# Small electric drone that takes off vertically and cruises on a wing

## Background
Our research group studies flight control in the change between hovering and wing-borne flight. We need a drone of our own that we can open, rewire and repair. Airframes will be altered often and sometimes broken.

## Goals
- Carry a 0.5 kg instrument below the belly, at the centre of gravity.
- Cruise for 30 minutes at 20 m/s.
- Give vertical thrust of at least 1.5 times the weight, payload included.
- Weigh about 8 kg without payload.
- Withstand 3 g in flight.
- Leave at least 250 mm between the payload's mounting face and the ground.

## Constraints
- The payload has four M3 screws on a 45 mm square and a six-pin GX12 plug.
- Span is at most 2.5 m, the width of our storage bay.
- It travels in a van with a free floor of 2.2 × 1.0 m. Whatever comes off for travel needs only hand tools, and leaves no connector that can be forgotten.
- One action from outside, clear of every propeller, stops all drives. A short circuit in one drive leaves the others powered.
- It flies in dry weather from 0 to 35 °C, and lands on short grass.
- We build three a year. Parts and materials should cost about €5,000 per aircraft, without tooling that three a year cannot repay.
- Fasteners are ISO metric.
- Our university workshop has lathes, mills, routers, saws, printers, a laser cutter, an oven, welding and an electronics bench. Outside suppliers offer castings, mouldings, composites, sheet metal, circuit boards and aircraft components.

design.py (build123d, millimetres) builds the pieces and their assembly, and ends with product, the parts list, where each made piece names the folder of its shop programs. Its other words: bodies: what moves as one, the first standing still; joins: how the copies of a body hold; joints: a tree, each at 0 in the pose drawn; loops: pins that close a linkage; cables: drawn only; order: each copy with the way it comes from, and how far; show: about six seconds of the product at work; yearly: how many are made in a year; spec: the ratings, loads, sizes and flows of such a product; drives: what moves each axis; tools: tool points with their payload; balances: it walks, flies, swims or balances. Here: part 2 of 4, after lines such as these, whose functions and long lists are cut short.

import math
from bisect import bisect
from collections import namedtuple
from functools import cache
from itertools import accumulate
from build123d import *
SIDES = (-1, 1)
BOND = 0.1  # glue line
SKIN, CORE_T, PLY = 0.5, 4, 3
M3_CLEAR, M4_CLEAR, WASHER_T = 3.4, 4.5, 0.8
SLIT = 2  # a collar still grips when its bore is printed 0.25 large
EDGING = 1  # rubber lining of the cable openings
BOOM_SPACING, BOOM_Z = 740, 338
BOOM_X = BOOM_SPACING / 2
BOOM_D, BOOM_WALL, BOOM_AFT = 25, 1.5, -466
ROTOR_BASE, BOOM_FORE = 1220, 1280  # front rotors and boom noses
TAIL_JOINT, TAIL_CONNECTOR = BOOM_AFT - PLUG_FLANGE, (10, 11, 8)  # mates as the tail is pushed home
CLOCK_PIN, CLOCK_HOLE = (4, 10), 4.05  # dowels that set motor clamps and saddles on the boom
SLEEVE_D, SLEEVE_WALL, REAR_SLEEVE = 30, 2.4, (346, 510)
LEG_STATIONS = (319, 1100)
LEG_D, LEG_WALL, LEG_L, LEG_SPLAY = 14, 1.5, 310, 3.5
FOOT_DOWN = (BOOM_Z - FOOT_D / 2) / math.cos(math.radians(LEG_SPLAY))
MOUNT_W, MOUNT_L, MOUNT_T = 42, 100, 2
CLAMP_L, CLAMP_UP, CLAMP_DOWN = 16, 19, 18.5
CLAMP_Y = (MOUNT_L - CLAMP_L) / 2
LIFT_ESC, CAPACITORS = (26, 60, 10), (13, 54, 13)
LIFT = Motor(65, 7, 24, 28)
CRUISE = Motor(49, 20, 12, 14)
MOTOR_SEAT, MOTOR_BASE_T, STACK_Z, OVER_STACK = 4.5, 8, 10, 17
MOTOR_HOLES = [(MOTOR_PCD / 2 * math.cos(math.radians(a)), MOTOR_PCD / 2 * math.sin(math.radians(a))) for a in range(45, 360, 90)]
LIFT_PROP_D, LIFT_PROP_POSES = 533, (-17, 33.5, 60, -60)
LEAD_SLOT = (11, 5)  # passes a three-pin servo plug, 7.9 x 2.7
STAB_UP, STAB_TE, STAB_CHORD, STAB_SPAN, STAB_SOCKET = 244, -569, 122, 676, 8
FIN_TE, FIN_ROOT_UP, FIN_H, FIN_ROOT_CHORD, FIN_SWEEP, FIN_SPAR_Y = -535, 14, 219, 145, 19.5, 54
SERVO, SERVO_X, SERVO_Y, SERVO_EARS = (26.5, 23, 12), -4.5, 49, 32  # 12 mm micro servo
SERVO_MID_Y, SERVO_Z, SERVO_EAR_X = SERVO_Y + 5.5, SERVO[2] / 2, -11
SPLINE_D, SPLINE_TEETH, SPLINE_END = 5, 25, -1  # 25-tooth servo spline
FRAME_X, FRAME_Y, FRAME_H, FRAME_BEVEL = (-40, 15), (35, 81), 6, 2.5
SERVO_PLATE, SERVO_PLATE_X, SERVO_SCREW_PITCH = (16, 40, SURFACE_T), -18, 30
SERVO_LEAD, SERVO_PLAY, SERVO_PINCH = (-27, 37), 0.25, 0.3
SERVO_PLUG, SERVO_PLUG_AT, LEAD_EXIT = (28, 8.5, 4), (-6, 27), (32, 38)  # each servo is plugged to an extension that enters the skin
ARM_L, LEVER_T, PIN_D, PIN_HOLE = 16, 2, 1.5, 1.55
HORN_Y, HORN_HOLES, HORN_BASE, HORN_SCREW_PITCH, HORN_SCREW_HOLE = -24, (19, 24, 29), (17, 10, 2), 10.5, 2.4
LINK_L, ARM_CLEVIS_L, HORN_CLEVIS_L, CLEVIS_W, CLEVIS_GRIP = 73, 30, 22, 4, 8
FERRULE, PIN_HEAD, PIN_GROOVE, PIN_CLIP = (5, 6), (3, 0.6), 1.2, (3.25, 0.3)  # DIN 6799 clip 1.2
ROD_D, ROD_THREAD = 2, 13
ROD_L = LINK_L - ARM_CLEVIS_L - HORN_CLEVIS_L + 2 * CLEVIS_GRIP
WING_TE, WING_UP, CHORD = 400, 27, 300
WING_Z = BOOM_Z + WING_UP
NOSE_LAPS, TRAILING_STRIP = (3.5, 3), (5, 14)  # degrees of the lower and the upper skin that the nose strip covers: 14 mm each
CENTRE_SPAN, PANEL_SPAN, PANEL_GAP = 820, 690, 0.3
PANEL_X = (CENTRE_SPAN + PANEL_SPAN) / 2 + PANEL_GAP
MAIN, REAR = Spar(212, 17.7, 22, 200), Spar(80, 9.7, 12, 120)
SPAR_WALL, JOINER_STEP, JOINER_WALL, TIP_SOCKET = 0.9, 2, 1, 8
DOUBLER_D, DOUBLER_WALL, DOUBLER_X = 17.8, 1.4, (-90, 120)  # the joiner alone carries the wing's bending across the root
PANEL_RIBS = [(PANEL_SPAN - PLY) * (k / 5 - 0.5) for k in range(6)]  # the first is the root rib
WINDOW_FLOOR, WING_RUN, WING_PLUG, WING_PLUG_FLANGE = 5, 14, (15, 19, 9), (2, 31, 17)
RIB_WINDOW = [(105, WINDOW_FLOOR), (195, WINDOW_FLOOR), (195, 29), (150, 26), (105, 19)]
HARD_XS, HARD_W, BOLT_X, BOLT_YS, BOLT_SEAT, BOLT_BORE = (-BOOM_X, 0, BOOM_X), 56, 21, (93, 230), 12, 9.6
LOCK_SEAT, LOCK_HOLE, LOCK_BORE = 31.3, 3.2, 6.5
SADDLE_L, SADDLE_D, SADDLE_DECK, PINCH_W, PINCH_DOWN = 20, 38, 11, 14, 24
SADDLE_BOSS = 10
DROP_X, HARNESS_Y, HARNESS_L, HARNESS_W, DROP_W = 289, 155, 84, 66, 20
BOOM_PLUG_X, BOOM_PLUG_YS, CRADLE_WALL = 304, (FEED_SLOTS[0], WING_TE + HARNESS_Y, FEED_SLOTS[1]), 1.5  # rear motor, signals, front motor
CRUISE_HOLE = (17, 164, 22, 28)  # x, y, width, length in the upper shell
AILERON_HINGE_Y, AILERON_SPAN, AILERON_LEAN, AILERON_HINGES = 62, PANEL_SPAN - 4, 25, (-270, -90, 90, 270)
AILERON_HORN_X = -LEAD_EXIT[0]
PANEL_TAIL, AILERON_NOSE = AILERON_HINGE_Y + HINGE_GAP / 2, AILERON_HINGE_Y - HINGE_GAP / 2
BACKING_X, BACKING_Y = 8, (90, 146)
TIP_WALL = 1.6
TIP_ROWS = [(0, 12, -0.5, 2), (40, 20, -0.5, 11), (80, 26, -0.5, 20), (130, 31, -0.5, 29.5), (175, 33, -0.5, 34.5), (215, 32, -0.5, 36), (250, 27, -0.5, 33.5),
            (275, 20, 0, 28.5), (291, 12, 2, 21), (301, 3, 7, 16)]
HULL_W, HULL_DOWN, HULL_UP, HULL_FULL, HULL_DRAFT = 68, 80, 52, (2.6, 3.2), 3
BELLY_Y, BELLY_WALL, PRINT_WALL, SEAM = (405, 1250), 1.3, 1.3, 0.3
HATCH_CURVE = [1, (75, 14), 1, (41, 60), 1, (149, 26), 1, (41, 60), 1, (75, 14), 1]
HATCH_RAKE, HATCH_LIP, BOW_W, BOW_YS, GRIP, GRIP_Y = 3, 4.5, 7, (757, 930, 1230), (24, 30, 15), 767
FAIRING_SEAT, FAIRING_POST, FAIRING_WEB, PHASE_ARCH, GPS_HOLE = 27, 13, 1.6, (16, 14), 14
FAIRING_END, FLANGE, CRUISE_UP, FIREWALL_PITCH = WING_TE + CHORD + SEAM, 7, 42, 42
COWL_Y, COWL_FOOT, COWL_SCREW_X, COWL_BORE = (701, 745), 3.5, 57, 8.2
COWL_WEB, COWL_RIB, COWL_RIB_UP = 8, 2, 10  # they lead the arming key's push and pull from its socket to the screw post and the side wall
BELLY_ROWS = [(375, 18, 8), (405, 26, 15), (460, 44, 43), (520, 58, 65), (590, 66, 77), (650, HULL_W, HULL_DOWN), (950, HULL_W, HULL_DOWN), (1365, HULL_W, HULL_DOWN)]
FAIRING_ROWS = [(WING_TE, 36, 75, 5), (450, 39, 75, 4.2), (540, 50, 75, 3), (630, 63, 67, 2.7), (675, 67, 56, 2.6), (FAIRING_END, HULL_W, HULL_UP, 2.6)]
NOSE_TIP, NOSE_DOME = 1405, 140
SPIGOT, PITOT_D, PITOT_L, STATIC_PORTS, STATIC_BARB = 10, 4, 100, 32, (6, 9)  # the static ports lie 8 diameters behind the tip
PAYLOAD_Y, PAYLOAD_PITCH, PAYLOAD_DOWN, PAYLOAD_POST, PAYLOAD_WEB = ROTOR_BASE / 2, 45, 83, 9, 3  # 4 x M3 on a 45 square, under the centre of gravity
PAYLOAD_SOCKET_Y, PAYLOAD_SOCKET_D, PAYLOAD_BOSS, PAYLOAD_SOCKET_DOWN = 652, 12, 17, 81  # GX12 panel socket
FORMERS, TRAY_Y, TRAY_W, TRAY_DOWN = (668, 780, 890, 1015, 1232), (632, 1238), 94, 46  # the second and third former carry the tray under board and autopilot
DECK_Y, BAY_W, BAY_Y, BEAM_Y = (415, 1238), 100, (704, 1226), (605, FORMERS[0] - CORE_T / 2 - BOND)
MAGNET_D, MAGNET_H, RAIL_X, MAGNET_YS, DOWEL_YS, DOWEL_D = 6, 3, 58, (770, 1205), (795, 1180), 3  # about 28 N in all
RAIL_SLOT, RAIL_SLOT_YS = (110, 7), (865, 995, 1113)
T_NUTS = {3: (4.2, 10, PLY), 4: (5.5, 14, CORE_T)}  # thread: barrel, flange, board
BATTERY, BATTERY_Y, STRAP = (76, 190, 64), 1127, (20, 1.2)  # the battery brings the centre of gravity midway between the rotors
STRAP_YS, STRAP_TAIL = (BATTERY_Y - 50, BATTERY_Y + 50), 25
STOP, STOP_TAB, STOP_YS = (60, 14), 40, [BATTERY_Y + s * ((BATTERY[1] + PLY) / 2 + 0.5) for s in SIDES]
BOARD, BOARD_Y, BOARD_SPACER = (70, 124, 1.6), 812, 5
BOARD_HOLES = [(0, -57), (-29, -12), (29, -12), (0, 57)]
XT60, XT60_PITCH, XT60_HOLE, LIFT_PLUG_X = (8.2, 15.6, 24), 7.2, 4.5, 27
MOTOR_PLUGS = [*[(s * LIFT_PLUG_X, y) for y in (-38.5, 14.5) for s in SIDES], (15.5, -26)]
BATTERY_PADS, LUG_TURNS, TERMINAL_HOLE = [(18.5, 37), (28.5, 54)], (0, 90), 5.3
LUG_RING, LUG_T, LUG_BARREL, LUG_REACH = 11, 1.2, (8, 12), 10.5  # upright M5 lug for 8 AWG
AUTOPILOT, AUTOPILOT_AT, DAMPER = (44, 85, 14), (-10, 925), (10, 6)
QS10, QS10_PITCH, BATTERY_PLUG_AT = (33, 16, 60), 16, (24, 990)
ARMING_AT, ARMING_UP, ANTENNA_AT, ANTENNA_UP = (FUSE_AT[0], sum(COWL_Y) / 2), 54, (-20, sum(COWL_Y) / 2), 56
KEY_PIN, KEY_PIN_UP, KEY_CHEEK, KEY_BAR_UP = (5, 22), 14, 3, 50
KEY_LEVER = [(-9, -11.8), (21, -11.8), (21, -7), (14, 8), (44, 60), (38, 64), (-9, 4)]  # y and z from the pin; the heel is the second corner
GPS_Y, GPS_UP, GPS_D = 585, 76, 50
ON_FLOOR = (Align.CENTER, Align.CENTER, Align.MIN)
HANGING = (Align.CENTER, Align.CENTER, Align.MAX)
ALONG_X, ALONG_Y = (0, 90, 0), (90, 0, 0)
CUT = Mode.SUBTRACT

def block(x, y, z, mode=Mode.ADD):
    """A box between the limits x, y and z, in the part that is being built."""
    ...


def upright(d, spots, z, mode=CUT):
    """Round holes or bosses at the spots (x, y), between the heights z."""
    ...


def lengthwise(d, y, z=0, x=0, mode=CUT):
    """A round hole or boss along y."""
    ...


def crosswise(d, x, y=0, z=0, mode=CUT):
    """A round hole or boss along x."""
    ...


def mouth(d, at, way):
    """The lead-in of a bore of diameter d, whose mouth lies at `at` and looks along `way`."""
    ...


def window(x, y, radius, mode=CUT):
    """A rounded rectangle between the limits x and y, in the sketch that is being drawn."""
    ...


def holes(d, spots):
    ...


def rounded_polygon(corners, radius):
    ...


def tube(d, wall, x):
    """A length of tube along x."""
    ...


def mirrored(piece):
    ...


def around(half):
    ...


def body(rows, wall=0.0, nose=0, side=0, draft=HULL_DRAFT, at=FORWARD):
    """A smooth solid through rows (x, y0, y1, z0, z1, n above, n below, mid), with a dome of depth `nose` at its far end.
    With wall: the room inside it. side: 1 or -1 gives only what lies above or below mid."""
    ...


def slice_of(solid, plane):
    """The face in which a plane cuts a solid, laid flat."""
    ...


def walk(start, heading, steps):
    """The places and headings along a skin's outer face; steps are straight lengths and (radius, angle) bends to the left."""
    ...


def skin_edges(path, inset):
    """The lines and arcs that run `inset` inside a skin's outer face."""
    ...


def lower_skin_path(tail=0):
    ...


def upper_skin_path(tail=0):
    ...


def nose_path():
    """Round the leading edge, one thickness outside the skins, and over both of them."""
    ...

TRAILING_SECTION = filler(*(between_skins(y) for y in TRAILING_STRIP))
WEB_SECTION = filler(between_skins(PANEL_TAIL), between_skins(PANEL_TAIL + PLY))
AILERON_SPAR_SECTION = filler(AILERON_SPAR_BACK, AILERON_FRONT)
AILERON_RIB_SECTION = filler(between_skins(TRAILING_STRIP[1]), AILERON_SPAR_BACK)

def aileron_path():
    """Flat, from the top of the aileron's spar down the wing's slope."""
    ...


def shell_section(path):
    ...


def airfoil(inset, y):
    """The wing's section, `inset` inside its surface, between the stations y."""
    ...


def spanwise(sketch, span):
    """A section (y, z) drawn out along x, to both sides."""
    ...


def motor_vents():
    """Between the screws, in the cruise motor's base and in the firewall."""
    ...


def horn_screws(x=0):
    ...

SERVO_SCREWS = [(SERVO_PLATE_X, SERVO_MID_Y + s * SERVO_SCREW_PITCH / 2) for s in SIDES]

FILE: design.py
@cache
def make_servo_frame():
    """Glued on the skin; the servo lies on its side in the pocket, and the plate pinches it between two lower posts."""
    case_x, case_y = (SERVO_X - SERVO[0] - SERVO_PLAY, SERVO_X + SERVO_PLAY), [SERVO_MID_Y + s * (SERVO[1] / 2 + SERVO_PLAY) for s in SIDES]
    with BuildPart() as part:
        with BuildSketch():
            window(FRAME_X, FRAME_Y, 1.5, Mode.ADD)
        extrude(amount=FRAME_H)
        chamfer(part.edges().group_by(Axis.Z)[-1], 0.6)
        for x, s in zip(FRAME_X, SIDES):  # the side rails are bevelled
            with BuildSketch(Plane.XZ.offset(-FRAME_Y[1])):
                Polygon((x - s * FRAME_BEVEL, FRAME_H), (x, FRAME_H - FRAME_BEVEL), (x, FRAME_H), align=None)
            extrude(amount=FRAME_Y[1] - FRAME_Y[0], dir=(0, -1, 0), mode=CUT)
        block((case_x[0], FRAME_X[1] - 7), (case_y[1] + 7, FRAME_Y[1]), (FRAME_H - 1, FRAME_H), CUT)
        block((SERVO_PLATE_X - 4.5, SERVO_PLATE_X + 5), (FRAME_Y[0] + 0.8, case_y[1] + 7), (0, SERVO[2] - SERVO_PINCH))
        block(case_x, case_y, (0, SERVO[2]), CUT)
        block([SERVO_EAR_X + s * (1 + SERVO_PLAY) for s in SIDES], [SERVO_MID_Y + s * (SERVO_EARS / 2 + SERVO_PLAY) for s in SIDES], (0, SERVO[2]), CUT)
        block((SERVO_X, 6), (SERVO_Y - 8, SERVO_Y + 21), (0, SERVO[2]), CUT)  # the arm's swing
        block((case_x[0], SERVO_LEAD[0] + 4), (FRAME_Y[0], case_y[0]), (0, SERVO[2]), CUT)  # the lead's way out
        upright(1.8, SERVO_SCREWS, (1.5, SERVO[2]))
    return part.part


def make_mirrored_servo_frame():
    return mirrored(make_servo_frame())


def make_servo_plate():
    with BuildPart() as part:
        with BuildSketch():
            RectangleRounded(*SERVO_PLATE[:2], 1)
            holes(HORN_SCREW_HOLE, [(0, s * SERVO_SCREW_PITCH / 2) for s in SIDES])
        extrude(amount=SERVO_PLATE[2])
    return part.part


def make_servo_case():
    """About its output axis."""
    mid = SERVO_MID_Y - SERVO_Y
    with BuildPart() as part:
        block((SERVO_X - SERVO[0], SERVO_X), [mid + s * SERVO[1] / 2 for s in SIDES], around(SERVO_Z))
        fillet(part.edges().filter_by(Axis.X), 1)
        block((SERVO_EAR_X - 1, SERVO_EAR_X + 1), [mid + s * SERVO_EARS / 2 for s in SIDES], around(SERVO_Z))
        for s in SIDES:
            crosswise(2.2, (SERVO_EAR_X - 1, SERVO_EAR_X + 1), mid + s * 14)
        crosswise(SPLINE_D + 0.06, (SERVO_X - 10, SERVO_X))
        crosswise(9.5, (SERVO_X - 6.05, SERVO_X - 2.95))
        for s in SIDES:  # seams of the gear cover and of the lid
            for x in (SERVO_X - 4.5, SERVO_X - SERVO[0] + 3):
                block((x, x - 0.3), (mid - SERVO[1], mid + SERVO[1]), (s * (SERVO_Z - 0.2), s * SERVO_Z), CUT)
    return part.part


def spline_outline():
    return [Vector(SPLINE_D / 2 - 0.25 * (k % 2), 0).rotate(Axis.Z, k * 180 / SPLINE_TEETH) for k in range(2 * SPLINE_TEETH)]


def make_servo_output():
    with BuildPart() as part:
        with BuildSketch(Plane.YZ.offset(SERVO_X)):
            Polygon(*spline_outline(), align=None)
        extrude(amount=SPLINE_END - SERVO_X)
        crosswise(SPLINE_D, (SERVO_X - 9.5, SERVO_X), mode=Mode.ADD)
        crosswise(9, (SERVO_X - 6, SERVO_X - 3), mode=Mode.ADD)  # output gear
        crosswise(2, (SPLINE_END - 5.5, SPLINE_END))
    return part.part


def make_servo_arm():
    with BuildPart() as part:
        with BuildSketch(Plane.YZ):
            Polygon((-3, 0), (3, 0), (2.2, ARM_L), (-2.2, ARM_L), align=None)
            with Locations((0, ARM_L)):
                Circle(2.2)
            holes(PIN_HOLE, [(0, ARM_L), (0, ARM_L - 4)])
        extrude(amount=LEVER_T / 2, both=True)
        crosswise(8, (SERVO_X + 0.5, LEVER_T / 2), mode=Mode.ADD)
        with BuildSketch(Plane.YZ.offset(SERVO_X)):
            Polygon(*spline_outline(), align=None)
        extrude(amount=SPLINE_END - SERVO_X, mode=CUT)
        crosswise(2.2, around(LEVER_T))
    return part.part


def make_horn():
    back = HORN_Y - 1 - HORN_BASE[1] / 2
    with BuildPart() as part:
        with BuildSketch():
            with Locations((0, HORN_Y - 1)):
                RectangleRounded(*HORN_BASE[:2], 1)
            holes(HORN_SCREW_HOLE, horn_screws())
        extrude(amount=HORN_BASE[2])
        with BuildSketch(Plane.YZ):
            Polygon((back - 3, 0), (back + HORN_BASE[1], 0), (HORN_Y + 2.3, HORN_HOLES[-1]), (HORN_Y - 2.3, HORN_HOLES[-1]), align=None)
            with Locations((HORN_Y, HORN_HOLES[-1])):
                Circle(2.3)
            holes(PIN_HOLE, [(HORN_Y, z) for z in HORN_HOLES])
        extrude(amount=LEVER_T / 2, both=True)
    return part.part


def make_horn_nut_plate():
    with BuildPart() as part:
        with BuildSketch():
            with Locations((0, HORN_Y - 1)):
                RectangleRounded(HORN_BASE[0] + 3, HORN_BASE[1] - 2, 2)
        extrude(amount=-1.2)
        upright(4.6, horn_screws(), (-4, 0), Mode.ADD)
        upright(2, horn_screws(), (-4, 0))
    return part.part


def make_clevis(length, collar=False):
    """Its pin lies on x, and its M2 barrel points along +y."""
    with BuildPart() as part:
        with BuildSketch(Plane.YZ):
            with Locations((5.5, 0)):
                SlotOverall(15.5, 4.5)
        extrude(amount=CLEVIS_W / 2, both=True)
        lengthwise(CLEVIS_W - 0.2, (11, length), mode=Mode.ADD)
        if collar:
            lengthwise(FERRULE[0], (length - FERRULE[1], length), mode=Mode.ADD)
        block(around(LEVER_T / 2 + 0.1), (-3, 10), around(3), CUT)
        lengthwise(ROD_D, (length - CLEVIS_GRIP - 1.5, length))
        crosswise(PIN_HOLE, around(CLEVIS_W))
    return part.part


def make_clevis_pin():
    """Its head stands on z = 0; the groove for its clip lies just beyond the clevis."""
    groove = (-CLEVIS_W - PIN_CLIP[1] - 0.1, -CLEVIS_W - 0.05)
    with BuildPart() as part:
        Cylinder(PIN_D / 2, CLEVIS_W + 1.2, align=HANGING)
        chamfer(part.edges().sort_by(Axis.Z)[0], 0.2)
        Cylinder(PIN_HEAD[0] / 2, PIN_HEAD[1], align=ON_FLOOR)
        add(make_ring(PIN_GROOVE, PIN_HEAD[0], groove), mode=CUT)
    return part.part


def make_pin_clip():
    """Open toward +y."""
    with BuildPart() as part:
        add(make_ring(PIN_GROOVE, PIN_CLIP[0], (-PIN_CLIP[1], 0)))
        block(around(0.42 * PIN_GROOVE), (0, PIN_CLIP[0]), (-PIN_CLIP[1], 0), CUT)
    return part.part


def make_pushrod():
    with BuildPart() as part:
        Cylinder(ROD_D / 2, ROD_L, align=ON_FLOOR)
        chamfer(part.edges().filter_by(GeomType.CIRCLE), 0.3)
    return part.part


# ---------------------------------------------------------------- wing

RIB_INSET = SKIN + BOND / 2
WING_BOLTS = [(x + s * BOLT_X, y) for x in HARD_XS for y in BOLT_YS for s in SIDES]
LOCK_SCREWS = [(s * BOOM_X, MAIN.y) for s in SIDES]
LOCK_FROM_ROOT = CENTRE_SPAN / 2 + PANEL_GAP - BOOM_X


def centre_lower_openings():
    with BuildSketch() as sketch:
        with Locations(*WING_BOLTS):
            Circle(M4_CLEAR / 2 + 0.25)
        with Locations((0, HARNESS_Y)):
            RectangleRounded(HARNESS_W, HARNESS_L, 5)
        with Locations(*[(s * DROP_X, HARNESS_Y) for s in SIDES]):
            RectangleRounded(DROP_W, HARNESS_L, 5)
    return sketch.sketch


def centre_upper_openings():
    with BuildSketch() as sketch:
        with Locations(*WING_BOLTS):
            Circle(BOLT_BORE / 2 + 0.25)
        with Locations(*LOCK_SCREWS):
            Circle(LOCK_BORE / 2 + 0.5)
        with Locations(CRUISE_HOLE[:2]):
            RectangleRounded(*CRUISE_HOLE[2:], 4)
    return sketch.sketch


def panel_lower_openings():
    with BuildSketch() as sketch:
        with Locations((0, AILERON_HINGE_Y + LEAD_EXIT[1])):
            SlotOverall(*LEAD_SLOT)
    return sketch.sketch


def wing_shell(path, span, openings=None):
    """A skin along x. Cured sheet is only sprung cold over the ribs, to R200 at the least: a strain of 0.13%."""
    with BuildPart() as part:
        add(spanwise(shell_section(path), span))
        if openings:
            extrude(openings, 50, both=True, mode=CUT)
    return part.part


def make_centre_lower_shell():
    return wing_shell(lower_skin_path(), CENTRE_SPAN, centre_lower_openings())


def make_centre_upper_shell():
    return wing_shell(upper_skin_path(), CENTRE_SPAN, centre_upper_openings())


def make_panel_lower_shell():
    return wing_shell(lower_skin_path(PANEL_TAIL), PANEL_SPAN, panel_lower_openings())


def make_panel_upper_shell():
    return wing_shell(upper_skin_path(PANEL_TAIL), PANEL_SPAN)


def make_centre_nose_strip():
    """Shaped hot, and glued over both skins: it closes the torsion box."""
    return wing_shell(nose_path(), CENTRE_SPAN)


def make_panel_nose_strip():
    return wing_shell(nose_path(), PANEL_SPAN)


def strip(corners, span):
    """A bevelled strip along x."""
    with BuildSketch() as sketch:
        Polygon(*corners, align=None)
    return spanwise(sketch.sketch, span)


def make_centre_trailing_strip():
    return strip(TRAILING_SECTION, CENTRE_SPAN)


def make_edging(width, length, radius, z):
    """Lines an opening in a wing skin."""
    with BuildPart() as part:
        with BuildSketch(Plane.XY.offset(z[0])):
            RectangleRounded(width, length, radius)
            RectangleRounded(width - 2 * EDGING, length - 2 * EDGING, radius - EDGING, mode=CUT)
        extrude(amount=z[1] - z[0])
    return part.part


def rib(tail, step, root=False):
    """Its nose stands one skin proud, under the nose strip. A root rib has a close opening for the wing connector in place of the window."""
    low, high = walk(*lower_skin_path())[-1][0], upper_skin_path()[0]
    with BuildSketch() as nose:
        add(airfoil(0, (high.X - 10, CHORD + 1)))
        with Locations(Location(low, math.degrees(math.atan2(high.Y - low.Y, high.X - low.X)) - 90) * Pos(0.5, 0)):
            Rectangle(CHORD, CHORD, align=(Align.MIN, Align.CENTER), mode=Mode.INTERSECT)
    with BuildPart() as part:
        with BuildSketch():
            add(airfoil(RIB_INSET, (tail, CHORD)))
            add(nose.sketch)
            for spar in (MAIN, REAR):
                holes(spar.d - step + 2 * BOND, [(spar.y, spar.z)])
            if root:
                with Locations((HARNESS_Y, WING_RUN)):
                    Rectangle(WING_PLUG[1] + 2 * BOND, WING_PLUG[2] + 2 * BOND, mode=CUT)
                for y in ((105, 132), (178, 195)):
                    window(y, (WINDOW_FLOOR, 19), 4)
            else:
                add(rounded_polygon(RIB_WINDOW, 4), mode=CUT)
            with Locations((250, 16)):
                SlotOverall(38, 17, mode=CUT)
        extrude(amount=PLY)
    return part.part


def make_centre_rib():
    return rib(TRAILING_STRIP[1], 0)


def make_centre_root_rib():
    return rib(TRAILING_STRIP[1], 0, root=True)


def make_panel_rib():
    return rib(PANEL_TAIL + PLY, JOINER_STEP)


def make_panel_root_rib():
    return rib(PANEL_TAIL + PLY, JOINER_STEP, root=True)


def make_centre_main_spar():
    with BuildPart() as part:
        add(tube(MAIN.d, SPAR_WALL, around(CENTRE_SPAN / 2)))
        upright(LOCK_HOLE, [(x, 0) for x, _ in LOCK_SCREWS], around(MAIN.d))
    return part.part


def make_centre_rear_spar():
    return tube(REAR.d, SPAR_WALL, around(CENTRE_SPAN / 2))


def make_panel_main_spar():
    """x counts from the panel's root; the end behind it plugs into the centre spar."""
    with BuildPart() as part:
        add(tube(MAIN.d - JOINER_STEP, JOINER_WALL, (-MAIN.joiner, PANEL_SPAN + TIP_SOCKET)))
        upright(LOCK_HOLE, [(-LOCK_FROM_ROOT, 0)], around(MAIN.d))
    return part.part


def make_joiner_doubler():
    with BuildPart() as part:
        add(tube(DOUBLER_D, DOUBLER_WALL, DOUBLER_X))
        upright(LOCK_HOLE + 0.3, [(-LOCK_FROM_ROOT, 0)], around(MAIN.d))
    return part.part


def make_panel_rear_spar():
    return tube(REAR.d - JOINER_STEP, JOINER_WALL, (-REAR.joiner, PANEL_SPAN + TIP_SOCKET))


def hard_point(spar, y, bolt_y, lock):
    """Two cheeks on a sleeve round the spar, which take a pair of bolts from above."""
    bolts, cheek = [(s * BOLT_X, bolt_y) for s in SIDES], HARD_W - 2 * BOLT_X
    with BuildPart() as part:
        with Locations(*[(x, 0) for x, _ in bolts]):
            add(spanwise(airfoil(RIB_INSET, y), cheek))
        crosswise(spar.d + 3, around(BOLT_X), spar.y, spar.z, Mode.ADD)
        if lock:
            add(spanwise(airfoil(RIB_INSET, (spar.y - 6, spar.y + 6)), 12))
            upright(M3_CLEAR, [(0, spar.y)], (0, LOCK_SEAT))
            upright(4, [(0, spar.y)], (0, spar.z))  # M3 heat-set insert
            upright(LOCK_BORE, [(0, spar.y)], (LOCK_SEAT, 50))
        crosswise(spar.d + 2 * BOND, around(HARD_W), spar.y, spar.z)
        for s in SIDES:
            mouth(spar.d + 2 * BOND, (s * HARD_W / 2, spar.y, spar.z), (s, 0, 0))
        upright(M4_CLEAR, bolts, (0, BOLT_SEAT))
        upright(BOLT_BORE, bolts, (BOLT_SEAT, 50))
    return part.part


def make_front_hard_point():
    return hard_point(MAIN, (MAIN.y - 14, BOLT_YS[1] + 7), BOLT_YS[1], True)


def make_rear_hard_point():
    return hard_point(REAR, (REAR.y - 9, BOLT_YS[0] + 7), BOLT_YS[0], False)


SADDLE_BOLTS = [(s * BOLT_X, 0) for s in SIDES]


def make_wing_saddle():
    """A slit collar round the boom's sleeve, pinned to the boom from both sides; inserts in its top take the wing's bolts."""
    half, shoulder = HARD_W / 2, WING_UP - SADDLE_DECK
    with BuildPart() as part:
        with BuildSketch(Plane.XZ):
            Circle(SADDLE_D / 2)
            add(rounded_polygon([(-SLEEVE_D / 2, 0), (SLEEVE_D / 2, 0), (half, shoulder), (half, WING_UP), (-half, WING_UP), (-half, shoulder)], 1.5))
            window(around(PINCH_W / 2), (0, -PINCH_DOWN - 6), 1.5, Mode.ADD)
            with Locations((0, (SLEEVE_D / 2 + WING_UP) / 2)):
                SlotOverall(SLEEVE_D, 5, mode=CUT)
        extrude(amount=SADDLE_L / 2, both=True)
        crosswise(SADDLE_BOSS, around(MOUNT_W / 2), mode=Mode.ADD)
        crosswise(CLOCK_PIN[0] + BOND, around(HARD_W))
        lengthwise(SLEEVE_D + 0.05, around(SADDLE_L))
        for s in SIDES:
            mouth(SLEEVE_D + 0.05, (0, s * SADDLE_L / 2, 0), (0, s, 0))
        block(around(SLIT / 2), around(SADDLE_L), (0, -2 * PINCH_DOWN), CUT)
        crosswise(M4_CLEAR, around(PINCH_W), 0, -PINCH_DOWN)
        upright(5, SADDLE_BOLTS, (shoulder + 1.5, WING_UP))  # M4 heat-set inserts
    return part.part


def make_plug_cradle():
    """Glued under the wing; holds the three sockets into which a boom's leads are plugged, toward +x. x counts from their backs."""
    thick, width, length = XT60
    ys = [y - BOOM_PLUG_YS[1] for y in BOOM_PLUG_YS]
    x, half = (-2 * CRADLE_WALL, length / 2 - 1), width / 2 + BOND
    with BuildPart() as part:
        block(x, around(ys[-1] + half + CRADLE_WALL), (-CRADLE_WALL, 0))
        for y in ys:
            block(x, (y - half - CRADLE_WALL, y + half + CRADLE_WALL), (-CRADLE_WALL - thick, 0))
            block((0, length), (y - half, y + half), (-CRADLE_WALL - thick, -CRADLE_WALL), CUT)
            block(x, (y - half + 2, y + half - 2), (-CRADLE_WALL - thick, -CRADLE_WALL), CUT)
    return part.part


def make_hinge_web():
    """Glued to both skins, it closes the panel ahead of the aileron and backs the hinges."""
    return strip(WEB_SECTION, PANEL_SPAN)


def make_servo_backing():
    """Under the servo's frame, which lies toward -x, and round the slot for its lead."""
    with BuildPart() as part:
        with BuildSketch():
            window((PANEL_RIBS[2] + PLY / 2 + BOND, BACKING_X + LEAD_SLOT[0] / 2), BACKING_Y, 2, Mode.ADD)
            add(panel_lower_openings(), mode=CUT)
        extrude(amount=PLY)
    return part.part


def make_aileron_lower_skin():
    """The horn sits toward -x, which is inboard."""
    with BuildPart() as part:
        with BuildSketch():
            Rectangle(AILERON_SPAN, AILERON_NOSE, align=(Align.CENTER, Align.MIN))
            holes(HORN_SCREW_HOLE, [(x, AILERON_HINGE_Y + y) for x, y in horn_screws(AILERON_HORN_X)])
        extrude(amount=SKIN)
    return part.part


def make_aileron_upper_shell():
    return wing_shell(aileron_path(), AILERON_SPAN)


def make_aileron_spar():
    """Closes the aileron's front, and leans back to clear the panel."""
    return strip(AILERON_SPAR_SECTION, AILERON_SPAN)


def make_aileron_trailing_strip():
    return strip(TRAILING_SECTION, AILERON_SPAN)


def aileron_section():
    with BuildSketch() as sketch:
        Polygon(*AILERON_RIB_SECTION, align=None)
    return sketch.sketch


def make_aileron_rib():
    with BuildPart() as part:
        extrude(aileron_section(), PLY, dir=(0, 0, 1))
    return part.part


def make_horn_block():
    with BuildPart() as part:
        add(spanwise(aileron_section(), HORN_BASE[0] + 2))
        upright(1.8, [(x, AILERON_HINGE_Y + y) for x, y in horn_screws()], (0, 20))
    return part.part


@cache
def make_right_wing_tip():
    """A hollow cap on the spars' ends; x counts from the panel's end."""
    outward = Plane((0, 0, 0), x_dir=(0, 1, 0), z_dir=(1, 0, 0))
    rows = [(y, low, high, -reach, reach, 2.5, 2.5, 0) for y, reach, low, high in TIP_ROWS]
    with BuildPart() as room:
        add(body(rows[1:-1], TIP_WALL, side=1, draft=0, at=outward))
        for spar in (MAIN, REAR):
            block((-2, TIP_SOCKET + 2.5), (spar.y - spar.d / 2 - 1, spar.y + spar.d / 2 + 1), (-5, 50), CUT)
    with BuildPart() as part:
        add(body(rows, side=1, draft=0, at=outward))
        add(room.part, mode=CUT)
        for spar in (MAIN, REAR):
            crosswise(spar.d - JOINER_STEP + 2 * BOND, (-1, TIP_SOCKET + 0.5), spar.y, spar.z)
            mouth(spar.d - JOINER_STEP + 2 * BOND, (0, spar.y, spar.z), (-1, 0, 0))
    return part.part


def make_left_wing_tip():
    return mirrored(make_right_wing_tip())


# ---------------------------------------------------------------- fuselage

HATCH_Y = (COWL_Y[1] + SEAM, BELLY_Y[1] - SEAM)
HULL_BOLTS = [(s * BOLT_X, WING_TE + y) for y in BOLT_YS for s in SIDES]
MAGNETS = [(s * RAIL_X, y) for y in MAGNET_YS for s in SIDES]
DOWELS = [(s * RAIL_X, y) for y in DOWEL_YS for s in SIDES]
COWL_SCREWS = [(s * COWL_SCREW_X, sum(COWL_Y) / 2) for s in SIDES]
FIREWALL_HOLES = [(sx * FIREWALL_PITCH / 2, sz * FIREWALL_PITCH / 2) for sx in SIDES for sz in SIDES]
BOARD_SCREWS = [(x, BOARD_Y + y) for x, y in BOARD_HOLES]
PAYLOAD_SCREWS = [(sx * PAYLOAD_PITCH / 2, PAYLOAD_Y + sy * PAYLOAD_PITCH / 2) for sx in SIDES for sy in SIDES]
BELLY_HOLES = [*[(spot, PAYLOAD_POST + 1) for spot in PAYLOAD_SCREWS], ((0, PAYLOAD_SOCKET_Y), PAYLOAD_BOSS + 1)]


@cache
def belly_body(wall=0.0):
    """The belly as it lies on its mould, longer and higher than it is trimmed."""
    return body([(y, -w, w, -deep, HULL_UP, *HULL_FULL, 0) for y, w, deep in BELLY_ROWS], wall, nose=70)


def make_belly():
    """Open at the rear, where the cooling air leaves."""
    with BuildPart() as part:
        add(belly_body())
        add(belly_body(BELLY_WALL), mode=CUT)
        block(around(100), (BELLY_Y[0], BELLY_Y[1] - 2 * BOND), (-100, -2 * BOND), Mode.INTERSECT)
        for spot, d in BELLY_HOLES:
            upright(d, [spot], (-100, -TRAY_DOWN))
    return part.part


def make_payload_mount():
    """Lies in the belly, and hangs by two webs on a bridge that is glued under the tray and against the first former;
    its posts and its socket's boss stand out below."""
    aft, fore, top = PAYLOAD_SCREWS[0][1], FORMERS[0] - CORE_T / 2 - BOND, -TRAY_DOWN - PLY
    post_top, socket = 12 - PAYLOAD_DOWN, [(0, PAYLOAD_SOCKET_Y)]
    with BuildPart() as room:
        add(belly_body(3))
        for s in SIDES:
            with BuildSketch(Plane.YZ.offset(s * PAYLOAD_PITCH / 2)):
                Polygon((aft, -100), (fore, -100), (fore, top), (TRAY_Y[0], top), (aft, post_top - 1), align=None)
            extrude(amount=PAYLOAD_WEB / 2, both=True, mode=CUT)
        block(around(PAYLOAD_PITCH / 2), (TRAY_Y[0], fore), (top - PAYLOAD_WEB, top), CUT)
    with BuildPart() as part:
        with BuildSketch(Plane.XY.offset(-100)):
            window(around(PAYLOAD_PITCH / 2 + PAYLOAD_POST), (aft - PAYLOAD_POST, fore), 3, Mode.ADD)
            window(around(PAYLOAD_PITCH / 2 - PAYLOAD_POST), (aft + 2, PAYLOAD_SCREWS[1][1]), 5)
        extrude(amount=100 + top)
        add(belly_body(BELLY_WALL), mode=Mode.INTERSECT)
        add(room.part, mode=CUT)
        upright(PAYLOAD_POST, PAYLOAD_SCREWS, (-PAYLOAD_DOWN, post_top), Mode.ADD)
        upright(4, PAYLOAD_SCREWS, (-PAYLOAD_DOWN, post_top - 3))  # M3 heat-set inserts
        upright(PAYLOAD_BOSS, socket, (-PAYLOAD_SOCKET_DOWN, 7 - PAYLOAD_SOCKET_DOWN), Mode.ADD)
        upright(PAYLOAD_SOCKET_D + 2 * BOND, socket, (-100, top))
    return part.part


def hatch_path():
    return ((HULL_W, 0), 90 + HULL_DRAFT, HATCH_CURVE)


def make_hatch():
    """An arch whose length lies along x. Its ends are raked, so that it can be tipped up off its dowels."""
    half = (HATCH_Y[1] - HATCH_Y[0]) / 2
    with BuildPart() as part:
        add(wing_shell(hatch_path(), 2 * half))
        for s in SIDES:
            split(bisect_by=Plane((s * half, 0, 0), z_dir=(-s * HULL_UP, 0, -HATCH_RAKE)))
    return part.part


def make_hatch_bow():
    """Stands on the hatch frame and keeps the arch."""
    outer, inner = (skin_edges(hatch_path(), SKIN + BOND / 2 + inset) for inset in (0, BOW_W))
    with BuildPart() as part:
        with BuildSketch():
            with BuildLine():
                add(outer + inner)
                Line(outer[0] @ 0, inner[0] @ 0)
                Line(outer[-1] @ 1, inner[-1] @ 1)
            make_face()
            with Locations((0, CORE_T)):
                Rectangle(200, 100, align=(Align.CENTER, Align.MIN), mode=Mode.INTERSECT)
        extrude(amount=PLY, dir=(0, 0, 1))
    return part.part


def make_hatch_grip():
    """A beaded rib for thumb and finger, glued on the hatch's crown over the rear bow; z counts from the crown."""
    width, length, height = GRIP
    crown = HATCH_CURVE[len(HATCH_CURVE) // 2][0]
    with BuildPart() as part:
        with BuildSketch(Plane.XZ):
            Polygon((-width / 2, -2), (width / 2, -2), (width / 2, 0.8), (1.5, 2), (1.5, height), (-1.5, height), (-1.5, 2), (-width / 2, 0.8), align=None)
            with Locations((0, height)):
                Circle(3.5)
            with Locations((0, -crown)):
                Circle(crown, mode=CUT)
        extrude(amount=length / 2, both=True)
        fillet(part.edges().filter_by(GeomType.CIRCLE).group_by(Axis.Z)[-1], 0.5)
    return part.part


@cache
def hull_section(wall, upper=False):
    """The inside of the fuselage across its parallel part: up to the underside of the deck, or what lies above the hatch frame."""
    with BuildSketch() as sketch:
        add(slice_of(belly_body(wall), Plane.XZ.offset(-FORMERS[-2])))
        with Locations((0, CORE_T if upper else -CORE_T)):
            Rectangle(200, 100, align=(Align.CENTER, Align.MIN if upper else Align.MAX), mode=Mode.INTERSECT)
    return sketch.sketch


def hatch_lip(y, way):
    """A lip under the hatch's raked seam, which stands out from the end face at y."""
    for wall, length in ((0.6, -2), (1.8, HATCH_LIP)):
        with BuildSketch(Plane.XZ.offset(-y)) as lip:
            add(hull_section(wall, upper=True))
            add(hull_section(3, upper=True), mode=CUT)
        extrude(lip.sketch, abs(length), dir=(0, way * length, 0))


def make_former():
    with BuildPart() as part:
        with BuildSketch():
            add(hull_section(BELLY_WALL))
            with Locations((0, -TRAY_DOWN - PLY)):
                Rectangle(TRAY_W + 4 * BOND, 60, align=(Align.CENTER, Align.MIN), mode=CUT)
            with Locations((0, -63)):
                SlotOverall(64, 14, mode=CUT)
        extrude(amount=CORE_T, dir=(0, 0, 1))
    return part.part


def make_deck():
    """Longerons and wing seat in one piece, flush with the belly's rim."""
    with BuildPart() as part:
        with BuildSketch():
            add(slice_of(belly_body(BELLY_WALL), Plane.XY.offset(-CORE_T)))
            with Locations((0, sum(DECK_Y) / 2)):
                Rectangle(200, DECK_Y[1] - DECK_Y[0], mode=Mode.INTERSECT)
            window(around(BAY_W / 2), BAY_Y, 4)
            window(around(HARNESS_W / 2 + 4), [WING_TE + HARNESS_Y + s * (HARNESS_L / 2 + 6) for s in SIDES], 6)
            window(around(18), (430, 474), 6)
            window(around(HARNESS_W / 2 + 4), (FORMERS[0] + 4, BAY_Y[0] - 8), 6)
            holes(T_NUTS[4][0], HULL_BOLTS + COWL_SCREWS)
            holes(MAGNET_D + BOND, MAGNETS)
            holes(DOWEL_D + 0.5, DOWELS)
        extrude(amount=CORE_T, dir=(0, 0, 1))
    return part.part


def make_deck_beam():
    """Doubles the deck under the front wing bolts, from which the battery hangs."""
    with BuildPart() as part:
        with BuildSketch():
            add(slice_of(belly_body(BELLY_WALL + BOND), Plane.XY.offset(-2 * CORE_T)))
            with Locations((0, sum(BEAM_Y) / 2)):
                Rectangle(200, BEAM_Y[1] - BEAM_Y[0], mode=Mode.INTERSECT)
            holes(T_NUTS[4][1] + 1, HULL_BOLTS[2:])
        extrude(amount=CORE_T, dir=(0, 0, 1))
    return part.part


def make_hatch_frame():
    """Open at the rear, so that it lifts off past the leads."""
    half = HULL_W - SKIN - BOND - CORE_T * math.tan(math.radians(HULL_DRAFT + 2))
    with BuildPart() as part:
        with BuildSketch():
            window(around(half), (HATCH_Y[0] + HATCH_LIP + 3, DECK_Y[1]), 2, Mode.ADD)
            window(around(BAY_W / 2), (HATCH_Y[0] - 10, BAY_Y[1]), 4)
            holes(MAGNET_D + BOND, MAGNETS)
            holes(DOWEL_D + BOND, DOWELS)
            with Locations(*[(s * RAIL_X, y) for s in SIDES for y in RAIL_SLOT_YS]):
                SlotOverall(*RAIL_SLOT, rotation=90, mode=CUT)
        extrude(amount=CORE_T)
    return part.part


def make_tray():
    with BuildPart() as part:
        with BuildSketch():
            window(around(TRAY_W / 2), TRAY_Y, 4, Mode.ADD)
            holes(T_NUTS[3][0], BOARD_SCREWS)
            for y in STRAP_YS:
                for s in SIDES:
                    window((s * (BATTERY[0] / 2 - 1), s * (BATTERY[0] / 2 + 2.5)), (y - STRAP[0] / 2 - 1.5, y + STRAP[0] / 2 + 1.5), 1)
            for x, y in (((-14, 36), (708, 744)), (around(20), (BOARD_Y - 48, BOARD_Y + 48)), ((-16, -4), (890, 960))):
                window(x, y, 5)
            for y, half in ((BATTERY_Y - 76, 12), (BATTERY_Y, 31), (BATTERY_Y + 76, 12)):
                window(around(28), (y - half, y + half), 6)
            with Locations(*[(0, y) for y in STOP_YS]):
                Rectangle(STOP_TAB + 2 * BOND, PLY + 2 * BOND, mode=CUT)
        extrude(amount=PLY)
    return part.part


def make_battery_stop():
    """Its tab is glued through the tray, at each end of the battery."""
    with BuildPart() as part:
        with BuildSketch() as outline:
            Rectangle(*STOP, align=(Align.CENTER, Align.MIN))
            fillet(outline.vertices().group_by(Axis.Y)[-1], 5)
            Rectangle(STOP_TAB, PLY, align=(Align.CENTER, Align.MAX))
        extrude(amount=PLY)
    return part.part

def make_nose_cone():
    """With a spigot that is glued into the belly, a cooling inlet and a boss for the pitot tube."""
    tip, joint = NOSE_TIP, BELLY_Y[1]
    rows = [(y, -HULL_W, HULL_W, -HULL_DOWN, HULL_UP, *HULL_FULL, 0) for y in (joint, tip)]
    with BuildPart() as part:
        add(body(rows, nose=NOSE_DOME))
        add(body(rows, PRINT_WALL, nose=NOSE_DOME), mode=CUT)
        with BuildSketch(Plane.XZ.offset(-joint - 2)):
            add(hull_section(0.6))
            add(hull_section(3), mode=CUT)
        extrude(amount=2, dir=(0, -1, 0))
        with BuildSketch(Plane.XZ.offset(-joint)):
            add(hull_section(BELLY_WALL))
            add(hull_section(3), mode=CUT)
        extrude(amount=SPIGOT, dir=(0, -1, 0))
        hatch_lip(joint, -1)
        lengthwise(PITOT_D + 5, (tip - 20, tip + 2), mode=Mode.ADD)
        lengthwise(PITOT_D + BOND, (tip - 20, tip + 2))
        with BuildSketch(Plane.XZ.offset(-tip)):
            with Locations((0, -46)):
                SlotOverall(36, 9)
        extrude(amount=70, mode=CUT)
    return part.part


def make_fairing():
    """Carries the pusher and the satellite receiver. Two webs lead from the firewall to posts that stand in the wing's rear hard point,
    under the rear bolts; its rim is glued on the skin."""
    rows = [(y, -w, w, -HULL_DOWN, up, n, n, 0) for y, w, up, n in FAIRING_ROWS]
    posts, strip_edge = HULL_BOLTS[:2], walk(*nose_path())[-1][0].X - 1
    wall, post, top = WING_TE + 2, posts[0][1], CRUISE_UP + FIREWALL_PITCH / 2
    with BuildPart() as glue_flange:
        with Locations((0, WING_TE)):
            add(spanwise(airfoil(-BOND - PRINT_WALL, (-1, strip_edge - 1)), 200))
        add(body(rows, FLANGE, side=1), mode=CUT)
    with BuildPart() as room:
        add(body(rows, PRINT_WALL, side=1))
        add(glue_flange.part, mode=CUT)
        block(around(100), (WING_TE - 5, wall), around(100), CUT)
        for x, z in FIREWALL_HOLES:
            lengthwise(9, (WING_TE, WING_TE + 8), CRUISE_UP + z, x)
        upright(FAIRING_POST, posts, (-5, 100))
        for x, _ in posts:
            with BuildSketch(Plane.YZ.offset(x)):
                Polygon((WING_TE, -5), (post, -5), (post, FAIRING_SEAT + 14), (WING_TE, top), align=None)
                add(rounded_polygon([(wall + 14, 16), (post - 30, 29), (wall + 14, top - 16)], 3), mode=CUT)
            extrude(amount=FAIRING_WEB / 2, both=True, mode=CUT)
    with BuildPart() as part:
        add(body(rows, side=1))
        upright(GPS_D - 14, [(0, GPS_Y)], (50, GPS_UP), Mode.ADD)
        add(room.part, mode=CUT)
        with Locations((0, WING_TE)):
            add(spanwise(airfoil(-BOND / 10, (-1, CHORD + 1)), 200), mode=CUT)
            add(spanwise(airfoil(-SKIN - 2 * BOND, (strip_edge, CHORD + 1)), 200), mode=CUT)
        block(around(100), (WING_TE + MAIN.y, FAIRING_END + 1), (-1, 19), CUT)  # no feather edge round the wing's nose
        lengthwise(FIREWALL_PITCH - 2, (WING_TE - 1, wall), CRUISE_UP)
        block(around(PHASE_ARCH[0] / 2), (WING_TE - 1, wall + 1), (0, PHASE_ARCH[1]), CUT)
        for x, z in FIREWALL_HOLES:
            lengthwise(4, (WING_TE, WING_TE + 7), CRUISE_UP + z, x)  # M3 heat-set inserts
        upright(BOLT_BORE - 0.5, posts, (BOLT_SEAT, FAIRING_SEAT), Mode.ADD)
        upright(M4_CLEAR, posts, (0, FAIRING_SEAT))
        upright(BOLT_BORE, posts, (FAIRING_SEAT, 100))
        upright(BOLT_BORE + 0.5, HULL_BOLTS[2:], (10, 100))
        upright(GPS_HOLE, [(0, GPS_Y)], (40, 100))
    return part.part


def make_cowl():
    """Screwed on the deck between fairing and hatch; carries the arming socket and the aerial."""
    rows = [(y, -HULL_W, HULL_W, -HULL_DOWN, HULL_UP, *HULL_FULL, 0) for y in COWL_Y]
    socket = [[at + s * (size / 2 + BOND) for s in SIDES] for at, size in zip(ARMING_AT, (QS10[1], QS10[0]))]
    with BuildPart() as room:
        add(body(rows, PRINT_WALL, side=1))
        upright(COWL_BORE + 3, COWL_SCREWS, (-5, 100))
        upright(11, [ANTENNA_AT], (ANTENNA_UP - 9, 100))
        block((socket[0][1], COWL_SCREW_X), [ARMING_AT[1] + y for y in around(COWL_WEB / 2)], (COWL_RIB_UP, 100), CUT)
        for y, s in zip(socket[1], SIDES):
            with BuildSketch(Plane.XZ.offset(-y)):
                Polygon((0, HULL_UP), (HULL_W, COWL_RIB_UP), (HULL_W, HULL_UP), align=None)
            extrude(amount=-s * COWL_RIB, mode=CUT)
    with BuildPart() as part:
        add(body(rows, side=1))
        add(room.part, mode=CUT)
        upright(10, [ANTENNA_AT], (ANTENNA_UP - 8, ANTENNA_UP), Mode.ADD)
        block(*[(low - 2, high + 2) for low, high in socket], (ARMING_UP - 17, ARMING_UP))
        hatch_lip(COWL_Y[1], 1)
        block(*socket, (0, 100), CUT)
        upright(6, [ANTENNA_AT], (0, 100))
        upright(M4_CLEAR, COWL_SCREWS, (0, COWL_FOOT))
        upright(COWL_BORE, COWL_SCREWS, (COWL_FOOT, 100))
    return part.part


def make_arming_lever():
    """Two cheeks astride the arming key, joined by a thumb bar. Pushed forward and down, it turns on its heels and prises the key out."""
    inside = QS10[1] / 2 + BOND
    with BuildPart() as part:
        with BuildSketch(Plane.YZ):
            add(rounded_polygon(KEY_LEVER, 2))
        extrude(amount=inside + KEY_CHEEK, both=True)
        block(around(inside), around(60), (-20, KEY_BAR_UP), CUT)
        crosswise(KEY_PIN[0], around(QS10[1]))
    return part.part


def make_firewall():
    side = FIREWALL_PITCH + 11
    with BuildPart() as part:
        with BuildSketch():
            RectangleRounded(side, side, 5.5)
            holes(14, [(0, 0)])
            holes(M3_CLEAR, MOTOR_HOLES + FIREWALL_HOLES)
            add(motor_vents(), mode=CUT)
        extrude(amount=MOUNT_T)
    return part.part


def make_power_board():
    with BuildPart() as part:
        with BuildSketch():
            RectangleRounded(*BOARD[:2], 3)
            holes(3.2, BOARD_HOLES)
            holes(XT60_HOLE, [(x, y + s * XT60_PITCH / 2) for x, y in MOTOR_PLUGS for s in SIDES])
            holes(TERMINAL_HOLE, BATTERY_PADS)
        extrude(amount=BOARD[2])
    return part.part


# ---------------------------------------------------------------- bought electrics, all of them

def casing(size, radius):
    with BuildPart() as part:
        Box(*size, align=ON_FLOOR)
        fillet(part.edges().filter_by(Axis.Z), radius)
        chamfer(part.edges().group_by(Axis.Z)[-1], 0.6)
    return part.part


def make_esc(size):
    """A speed controller with a finned lid."""
    with BuildPart() as part:
        add(casing(size, 2))
        with Locations((0, 0, size[2])):
            with GridLocations(3.6, 0, int(size[0] / 3.6) - 1, 1):
                Box(1.6, size[1] - 12, 4, mode=CUT)
    return part.part


def make_battery():
    with BuildPart() as part:
        Box(*BATTERY, align=ON_FLOOR)
        fillet(part.edges(), 3)
    return part.part


def make_strap():
    """Round the battery and under the tray, 288 long; its tail is drawn through the buckle and lies back on it for 90."""
    x, z = BATTERY[0] / 2, (-PLY, BATTERY[2])
    with BuildPart() as part:
        with BuildSketch(Plane.XZ):
            window(around(x + STRAP[1]), (z[0] - STRAP[1], z[1] + STRAP[1]), 1 + STRAP[1], Mode.ADD)
            window(around(x), z, 1)
        extrude(amount=STRAP[0] / 2, both=True)
        top, buckle = z[1] + STRAP[1], x - 10
        with BuildSketch(Plane.XZ):
            window((-x - 2 * STRAP[1], buckle), (top - STRAP_TAIL, top + STRAP[1]), 1 + 2 * STRAP[1], Mode.ADD)
            window((-x - STRAP[1] / 2, x), (0, top - STRAP[1] / 2), 1)
        extrude(amount=STRAP[0] / 2, both=True)
        block((buckle - 4, buckle + 6), around(STRAP[0] / 2 + 3), (top - STRAP[1] / 2, top + 2.5))
    return part.part


def make_autopilot():
    with BuildPart() as part:
        add(casing(AUTOPILOT, 4))
        block(around(17), (-40, -31), (AUTOPILOT[2], AUTOPILOT[2] + 2))  # two servo rails, side by side
        with Locations((0, 10, AUTOPILOT[2])):
            with GridLocations(20, 12, 2, 4):
                Box(11, 4.5, 6, mode=CUT)  # keyed sockets
    return part.part


def make_gps():
    with BuildPart() as part:
        Cylinder(GPS_D / 2, 14, align=ON_FLOOR)
        fillet(part.edges().sort_by(Axis.Z)[-1], 6)
        upright(8, [(0, -10)], (14, 15), Mode.ADD)  # safety switch
    return part.part


def make_antenna():
    with BuildPart() as part:
        Cone(4.5, 2.5, 80, align=ON_FLOOR)
        fillet(part.edges().sort_by(Axis.Z)[-1], 2)
        upright(5.9, [(0, 0)], (-8, 0), Mode.ADD)
    return part.part


def make_arming_socket():
    """QS10 panel socket."""
    with BuildPart() as part:
        Box(QS10[1], QS10[0], 16, align=HANGING)
        Box(QS10[1] + 3, QS10[0] + 3, 2, align=ON_FLOOR)
        block(around(QS10[1] / 2 - 1), around(QS10[0] / 2 - 1), (-8, 2), CUT)
    return part.part


def make_arming_key():
    with BuildPart() as part:
        with Locations((0, 0, 2)):
            add(casing((QS10[1], QS10[0], 18), 2))
        block(around(QS10[1] / 2 - 0.98), around(QS10[0] / 2 - 0.98), (-7.5, 2))
        crosswise(KEY_PIN[0] + BOND, around(QS10[1]), 0, KEY_PIN_UP)
    return part.part


def make_connector(size, pins=0):
    """A keyed socket with its plug in it, parting at half height; pins: their pitch, if it stands in a board."""
    with BuildPart() as part:
        add(casing(size, 1.5))
        with BuildSketch(Plane.XY.offset(size[2] / 2)):
            Rectangle(size[0] + 1, size[1] + 1)
            RectangleRounded(size[0] - 1, size[1] - 1, 1, mode=CUT)
        extrude(amount=0.6, mode=CUT)
        if pins:
            upright(XT60_HOLE - 0.1, [(0, s * pins / 2) for s in SIDES], (-BOARD[2] - 1.5, 0), Mode.ADD)
    return part.part


def make_blind_connector(size, side, flange=None):
    """The socket (side -1) or the plug (side 1) of a pair that mates along x as a wing panel or the tail is pushed home. A flange lies behind the rib."""
    length, width, height = size
    with BuildPart() as part:
        block((0, side * length), around(width / 2), around(height / 2))
        if flange:
            block((side * PLY, side * (PLY + flange[0])), around(flange[1] / 2), around(flange[2] / 2))
        if side > 0:
            block((-5, 0), around(width / 2 - 2), around(height / 2 - 2))
            chamfer(part.edges().group_by(Axis.X)[0], 0.8)
        else:
            block((-6, 0), around(width / 2 - 1.6), around(height / 2 - 1.6), CUT)
    return part.part


def make_servo_plug():
    """A three-pin plug in its socket, along x."""
    with BuildPart() as part:
        add(casing(SERVO_PLUG, 0.8))
        block(around(0.3), around(SERVO_PLUG[1]), (SERVO_PLUG[2] - 0.6, SERVO_PLUG[2]), CUT)
    return part.part


def make_capacitors():
    """Two cans end to end, in a shrunk sleeve."""
    with BuildPart() as part:
        Box(*CAPACITORS, align=ON_FLOOR)
        fillet(part.edges().filter_by(Axis.Y), 4)
    return part.part


def make_lug():
    with BuildPart() as part:
        upright(LUG_RING, [(0, 0)], (0, LUG_T), Mode.ADD)
        block((0, LUG_REACH), around(LUG_BARREL[0] / 2 - 0.5), (0, LUG_T))
        upright(LUG_BARREL[0], [(LUG_REACH, 0)], (0, LUG_BARREL[1]), Mode.ADD)
        upright(TERMINAL_HOLE, [(0, 0)], (0, LUG_T))
    return part.part


def make_payload_socket():
    with BuildPart() as part:
        Cylinder(PAYLOAD_SOCKET_D / 2, 8, align=ON_FLOOR)
        Cylinder(PAYLOAD_SOCKET_D / 2 + 1.5, 1.5, align=HANGING)
        upright(PAYLOAD_SOCKET_D - 3, [(0, 0)], (-1.5, 5))
    return part.part


def make_pitot():
    """Total pressure goes down the inner tube; four side ports lead the static pressure round it, to a barb that leans back toward -x."""
    ports, barb = PITOT_L - STATIC_PORTS, Plane((0, 0, STATIC_BARB[0]), z_dir=(-1, 0, -1))
    with BuildPart() as part:
        Cylinder(PITOT_D / 2, PITOT_L, align=ON_FLOOR)
        fillet(part.edges().sort_by(Axis.Z)[-1], 1.2)
        with BuildSketch(barb):
            Circle(1)
        extrude(amount=STATIC_BARB[1])
        add(make_ring(1.8, PITOT_D - 1, (2, ports + 2)), mode=CUT)
        upright(1.2, [(0, 0)], (0, PITOT_L))
        with BuildSketch(barb.offset(1.8)):
            Circle(0.45)
        extrude(amount=STATIC_BARB[1], mode=CUT)
        with Locations((0, 0, ports)):
            with PolarLocations(PITOT_D / 2, 4):
                Cylinder(0.4, 1.6, rotation=ALONG_X, mode=CUT)
    return part.part


# ---------------------------------------------------------------- standard parts

# head diameter, head height, key
HEADS = {("cap", 3): (5.5, 3, 2.5), ("cap", 4): (7, 4, 3), ("button", 3): (5.7, 1.65, 2), ("button", 4): (7.6, 2.2, 2.5), ("button", 5): (9.5, 2.75, 3),
         ("sunk", 4): (8.96, 2.48, 2.5), ("pan", 2): (4, 1.6, 0), ("pan", 2.2): (4.2, 1.8, 0)}


def make_screw(kind, d, length):
    head, height, key = HEADS[kind, d]
    top = 0 if kind == "sunk" else height
    with BuildPart() as part:
        if kind == "sunk":
            Cone(d / 2, head / 2, height, align=HANGING)
        else:
            Cylinder(head / 2, height, align=ON_FLOOR)
            fillet(part.edges().sort_by(Axis.Z)[-1], height * (0.1 if kind == "cap" else 0.75))
        Cylinder(d / 2, length, align=HANGING)
        chamfer(part.edges().sort_by(Axis.Z)[0], 0.12 * d)
        with BuildSketch(Plane.XY.offset(top)):
            if key:
                RegularPolygon(key / 2, 6, major_radius=False)
            else:
                Rectangle(d, 0.5)
                Rectangle(0.5, d)
        extrude(amount=-0.55 * height, mode=CUT)
    return part.part


def make_nut(d, flats, height, collar=0):
    with BuildPart() as part:
        with BuildSketch():
            RegularPolygon(flats / 2, 6, major_radius=False)
        extrude(amount=height)
        if collar:
            upright(flats - 0.5, [(0, 0)], (height, height + collar), Mode.ADD)
        upright(d, [(0, 0)], (0, height + collar))
    return part.part


def make_ring(bore, d, z):
    """Washers, spacers, inserts, magnets, dampers and dowels."""
    with BuildPart() as part:
        upright(d, [(0, 0)], z, Mode.ADD)
        if bore:
            upright(bore, [(0, 0)], z)
    return part.part


def make_t_nut(d):
    barrel, flange, board = T_NUTS[d]
    with BuildPart() as part:
        Cylinder(flange / 2, 1, align=HANGING)
        Cylinder(barrel / 2, board - 0.2, align=ON_FLOOR)
        upright(d, [(0, 0)], around(board))
    return part.part


# ---------------------------------------------------------------- places

FLIP, TURN, STAY = Rot(0, 180, 0), Rot(0, 0, 180), Location()
UPRIGHT_YZ, UPRIGHT_XZ = Plane.YZ.location, Plane.XZ.location
HULL, WING = Pos(0, 0, WING_Z), Pos(0, WING_TE, WING_Z)
TRAY, STAB = HULL * Pos(0, 0, -TRAY_DOWN), Pos(0, STAB_TE, BOOM_Z + STAB_UP)
BOOMS = [Pos(s * BOOM_X, 0, BOOM_Z) for s in SIDES]
PANELS = [WING * Pos(s * PANEL_X, 0, 0) for s in SIDES]
PANEL_ROOTS = [WING * Pos(s * (PANEL_X - PANEL_SPAN / 2), 0, 0) for s in SIDES]
FINS = [boom * Pos(0, FIN_TE, FIN_ROOT_UP) * UPRIGHT_YZ for boom in BOOMS]

# Stations come in the order rear left, rear right, front left, front right
STATIONS = [(s, y) for y in (0, ROTOR_BASE) for s in SIDES]
ROTOR_NAMES = [f"{end} {side} rotor" for end in ("rear", "front") for side in ("left", "right")]
ROTOR_HANDS = (1, -1, -1, 1)
MOUNTS = [Pos(s * BOOM_X, y, BOOM_Z) for s, y in STATIONS]
CLAMPS = [mount * Pos(0, end * CLAMP_Y, 0) * (TURN if s > 0 else STAY) for mount, (s, _) in zip(MOUNTS, STATIONS) for end in SIDES]
CLAMP_FACES = [clamp * face for clamp in CLAMPS for face in (Pos(0, 0, CLAMP_UP), Pos(0, 0, -CLAMP_DOWN) * FLIP)]
LEG_CLAMPS = [Pos(s * BOOM_X, y, BOOM_Z) * (TURN if s < 0 else STAY) for y in LEG_STATIONS for s in SIDES]
FEET = [clamp * Rot(0, -LEG_SPLAY, 0) * Pos(0, 0, -FOOT_DOWN) for clamp in LEG_CLAMPS]
SADDLES = [Pos(s * BOOM_X, WING_TE + y, BOOM_Z) * (TURN if s < 0 else STAY) for y in BOLT_YS for s in SIDES]
FIREWALL = WING * Pos(0, 0, CRUISE_UP) * Rot(*ALONG_Y)
MOTORS = [mount * Pos(0, 0, CLAMP_UP + MOUNT_T) for mount in MOUNTS] + [FIREWALL * Pos(0, 0, MOUNT_T)]
BELLS = [motor * Rot(0, 0, pose) for motor, pose in zip(MOTORS, (*LIFT_PROP_POSES, 0))]
HUBS = [bell * Pos(0, 0, kind.stack + OVER_STACK) for bell, kind in zip(BELLS, [LIFT] * 4 + [CRUISE])]
TAIL_JOINTS = [boom * Pos(0, TAIL_JOINT, 0) * Rot(0, 0, -90) for boom in BOOMS]
CRADLES = [HULL * Pos(s * BOOM_PLUG_X, BOOM_PLUG_YS[1], 0) * (TURN if s < 0 else STAY) for s in SIDES]
BOOM_PLUG_DOWN = CRADLE_WALL + XT60[0] / 2
BOOM_PLUGS = [[cradle * Pos(0, y - BOOM_PLUG_YS[1], -BOOM_PLUG_DOWN) * Rot(*ALONG_X) for y in BOOM_PLUG_YS] for cradle in CRADLES]
SIDE_PIN = Pos(BOOM_D / 2 - BOOM_WALL, 0, 0) * Rot(*ALONG_X)
SADDLE_EARS = [Pos(s * PINCH_W / 2, 0, -PINCH_DOWN) * Rot(0, s * 90, 0) for s in SIDES]
HATCH_CROWN = max((edge @ 0.5).Y for edge in skin_edges(hatch_path(), 0))
SPAR_ROOTS = [root * Pos(0, MAIN.y, MAIN.z) * (TURN if s < 0 else STAY) for s, root in zip(SIDES, PANEL_ROOTS)]
WING_PLUGS = [root * Pos(0, HARNESS_Y, WING_RUN) * (TURN if s < 0 else STAY) for s, root in zip(SIDES, PANEL_ROOTS)]
BOARD_FACE = TRAY * Pos(0, BOARD_Y, BOARD_SPACER + BOARD[2])
LUGS = [BOARD_FACE * Pos(x, y, 0) * Rot(0, 0, turn) for (x, y), turn in zip(BATTERY_PADS, LUG_TURNS)]
HULL_SEATS = [HULL * Pos(x, y, seat) for (x, y), seat in zip(HULL_BOLTS, (FAIRING_SEAT, FAIRING_SEAT, BOLT_SEAT, BOLT_SEAT))]
SADDLE_SEATS = [place * Pos(x, y, WING_UP + BOLT_SEAT) for place in SADDLES for x, y in SADDLE_BOLTS]
PITOT = HULL * Pos(0, NOSE_TIP - 30, 0) * Rot(-90, 0, 0)

# A control run: its hinge frame, the side on which the servo's shaft lies, the horn's hole, angle as posed, throw each way, hinges
Control = namedtuple("Control", "name at hand hole pose throw hinges")
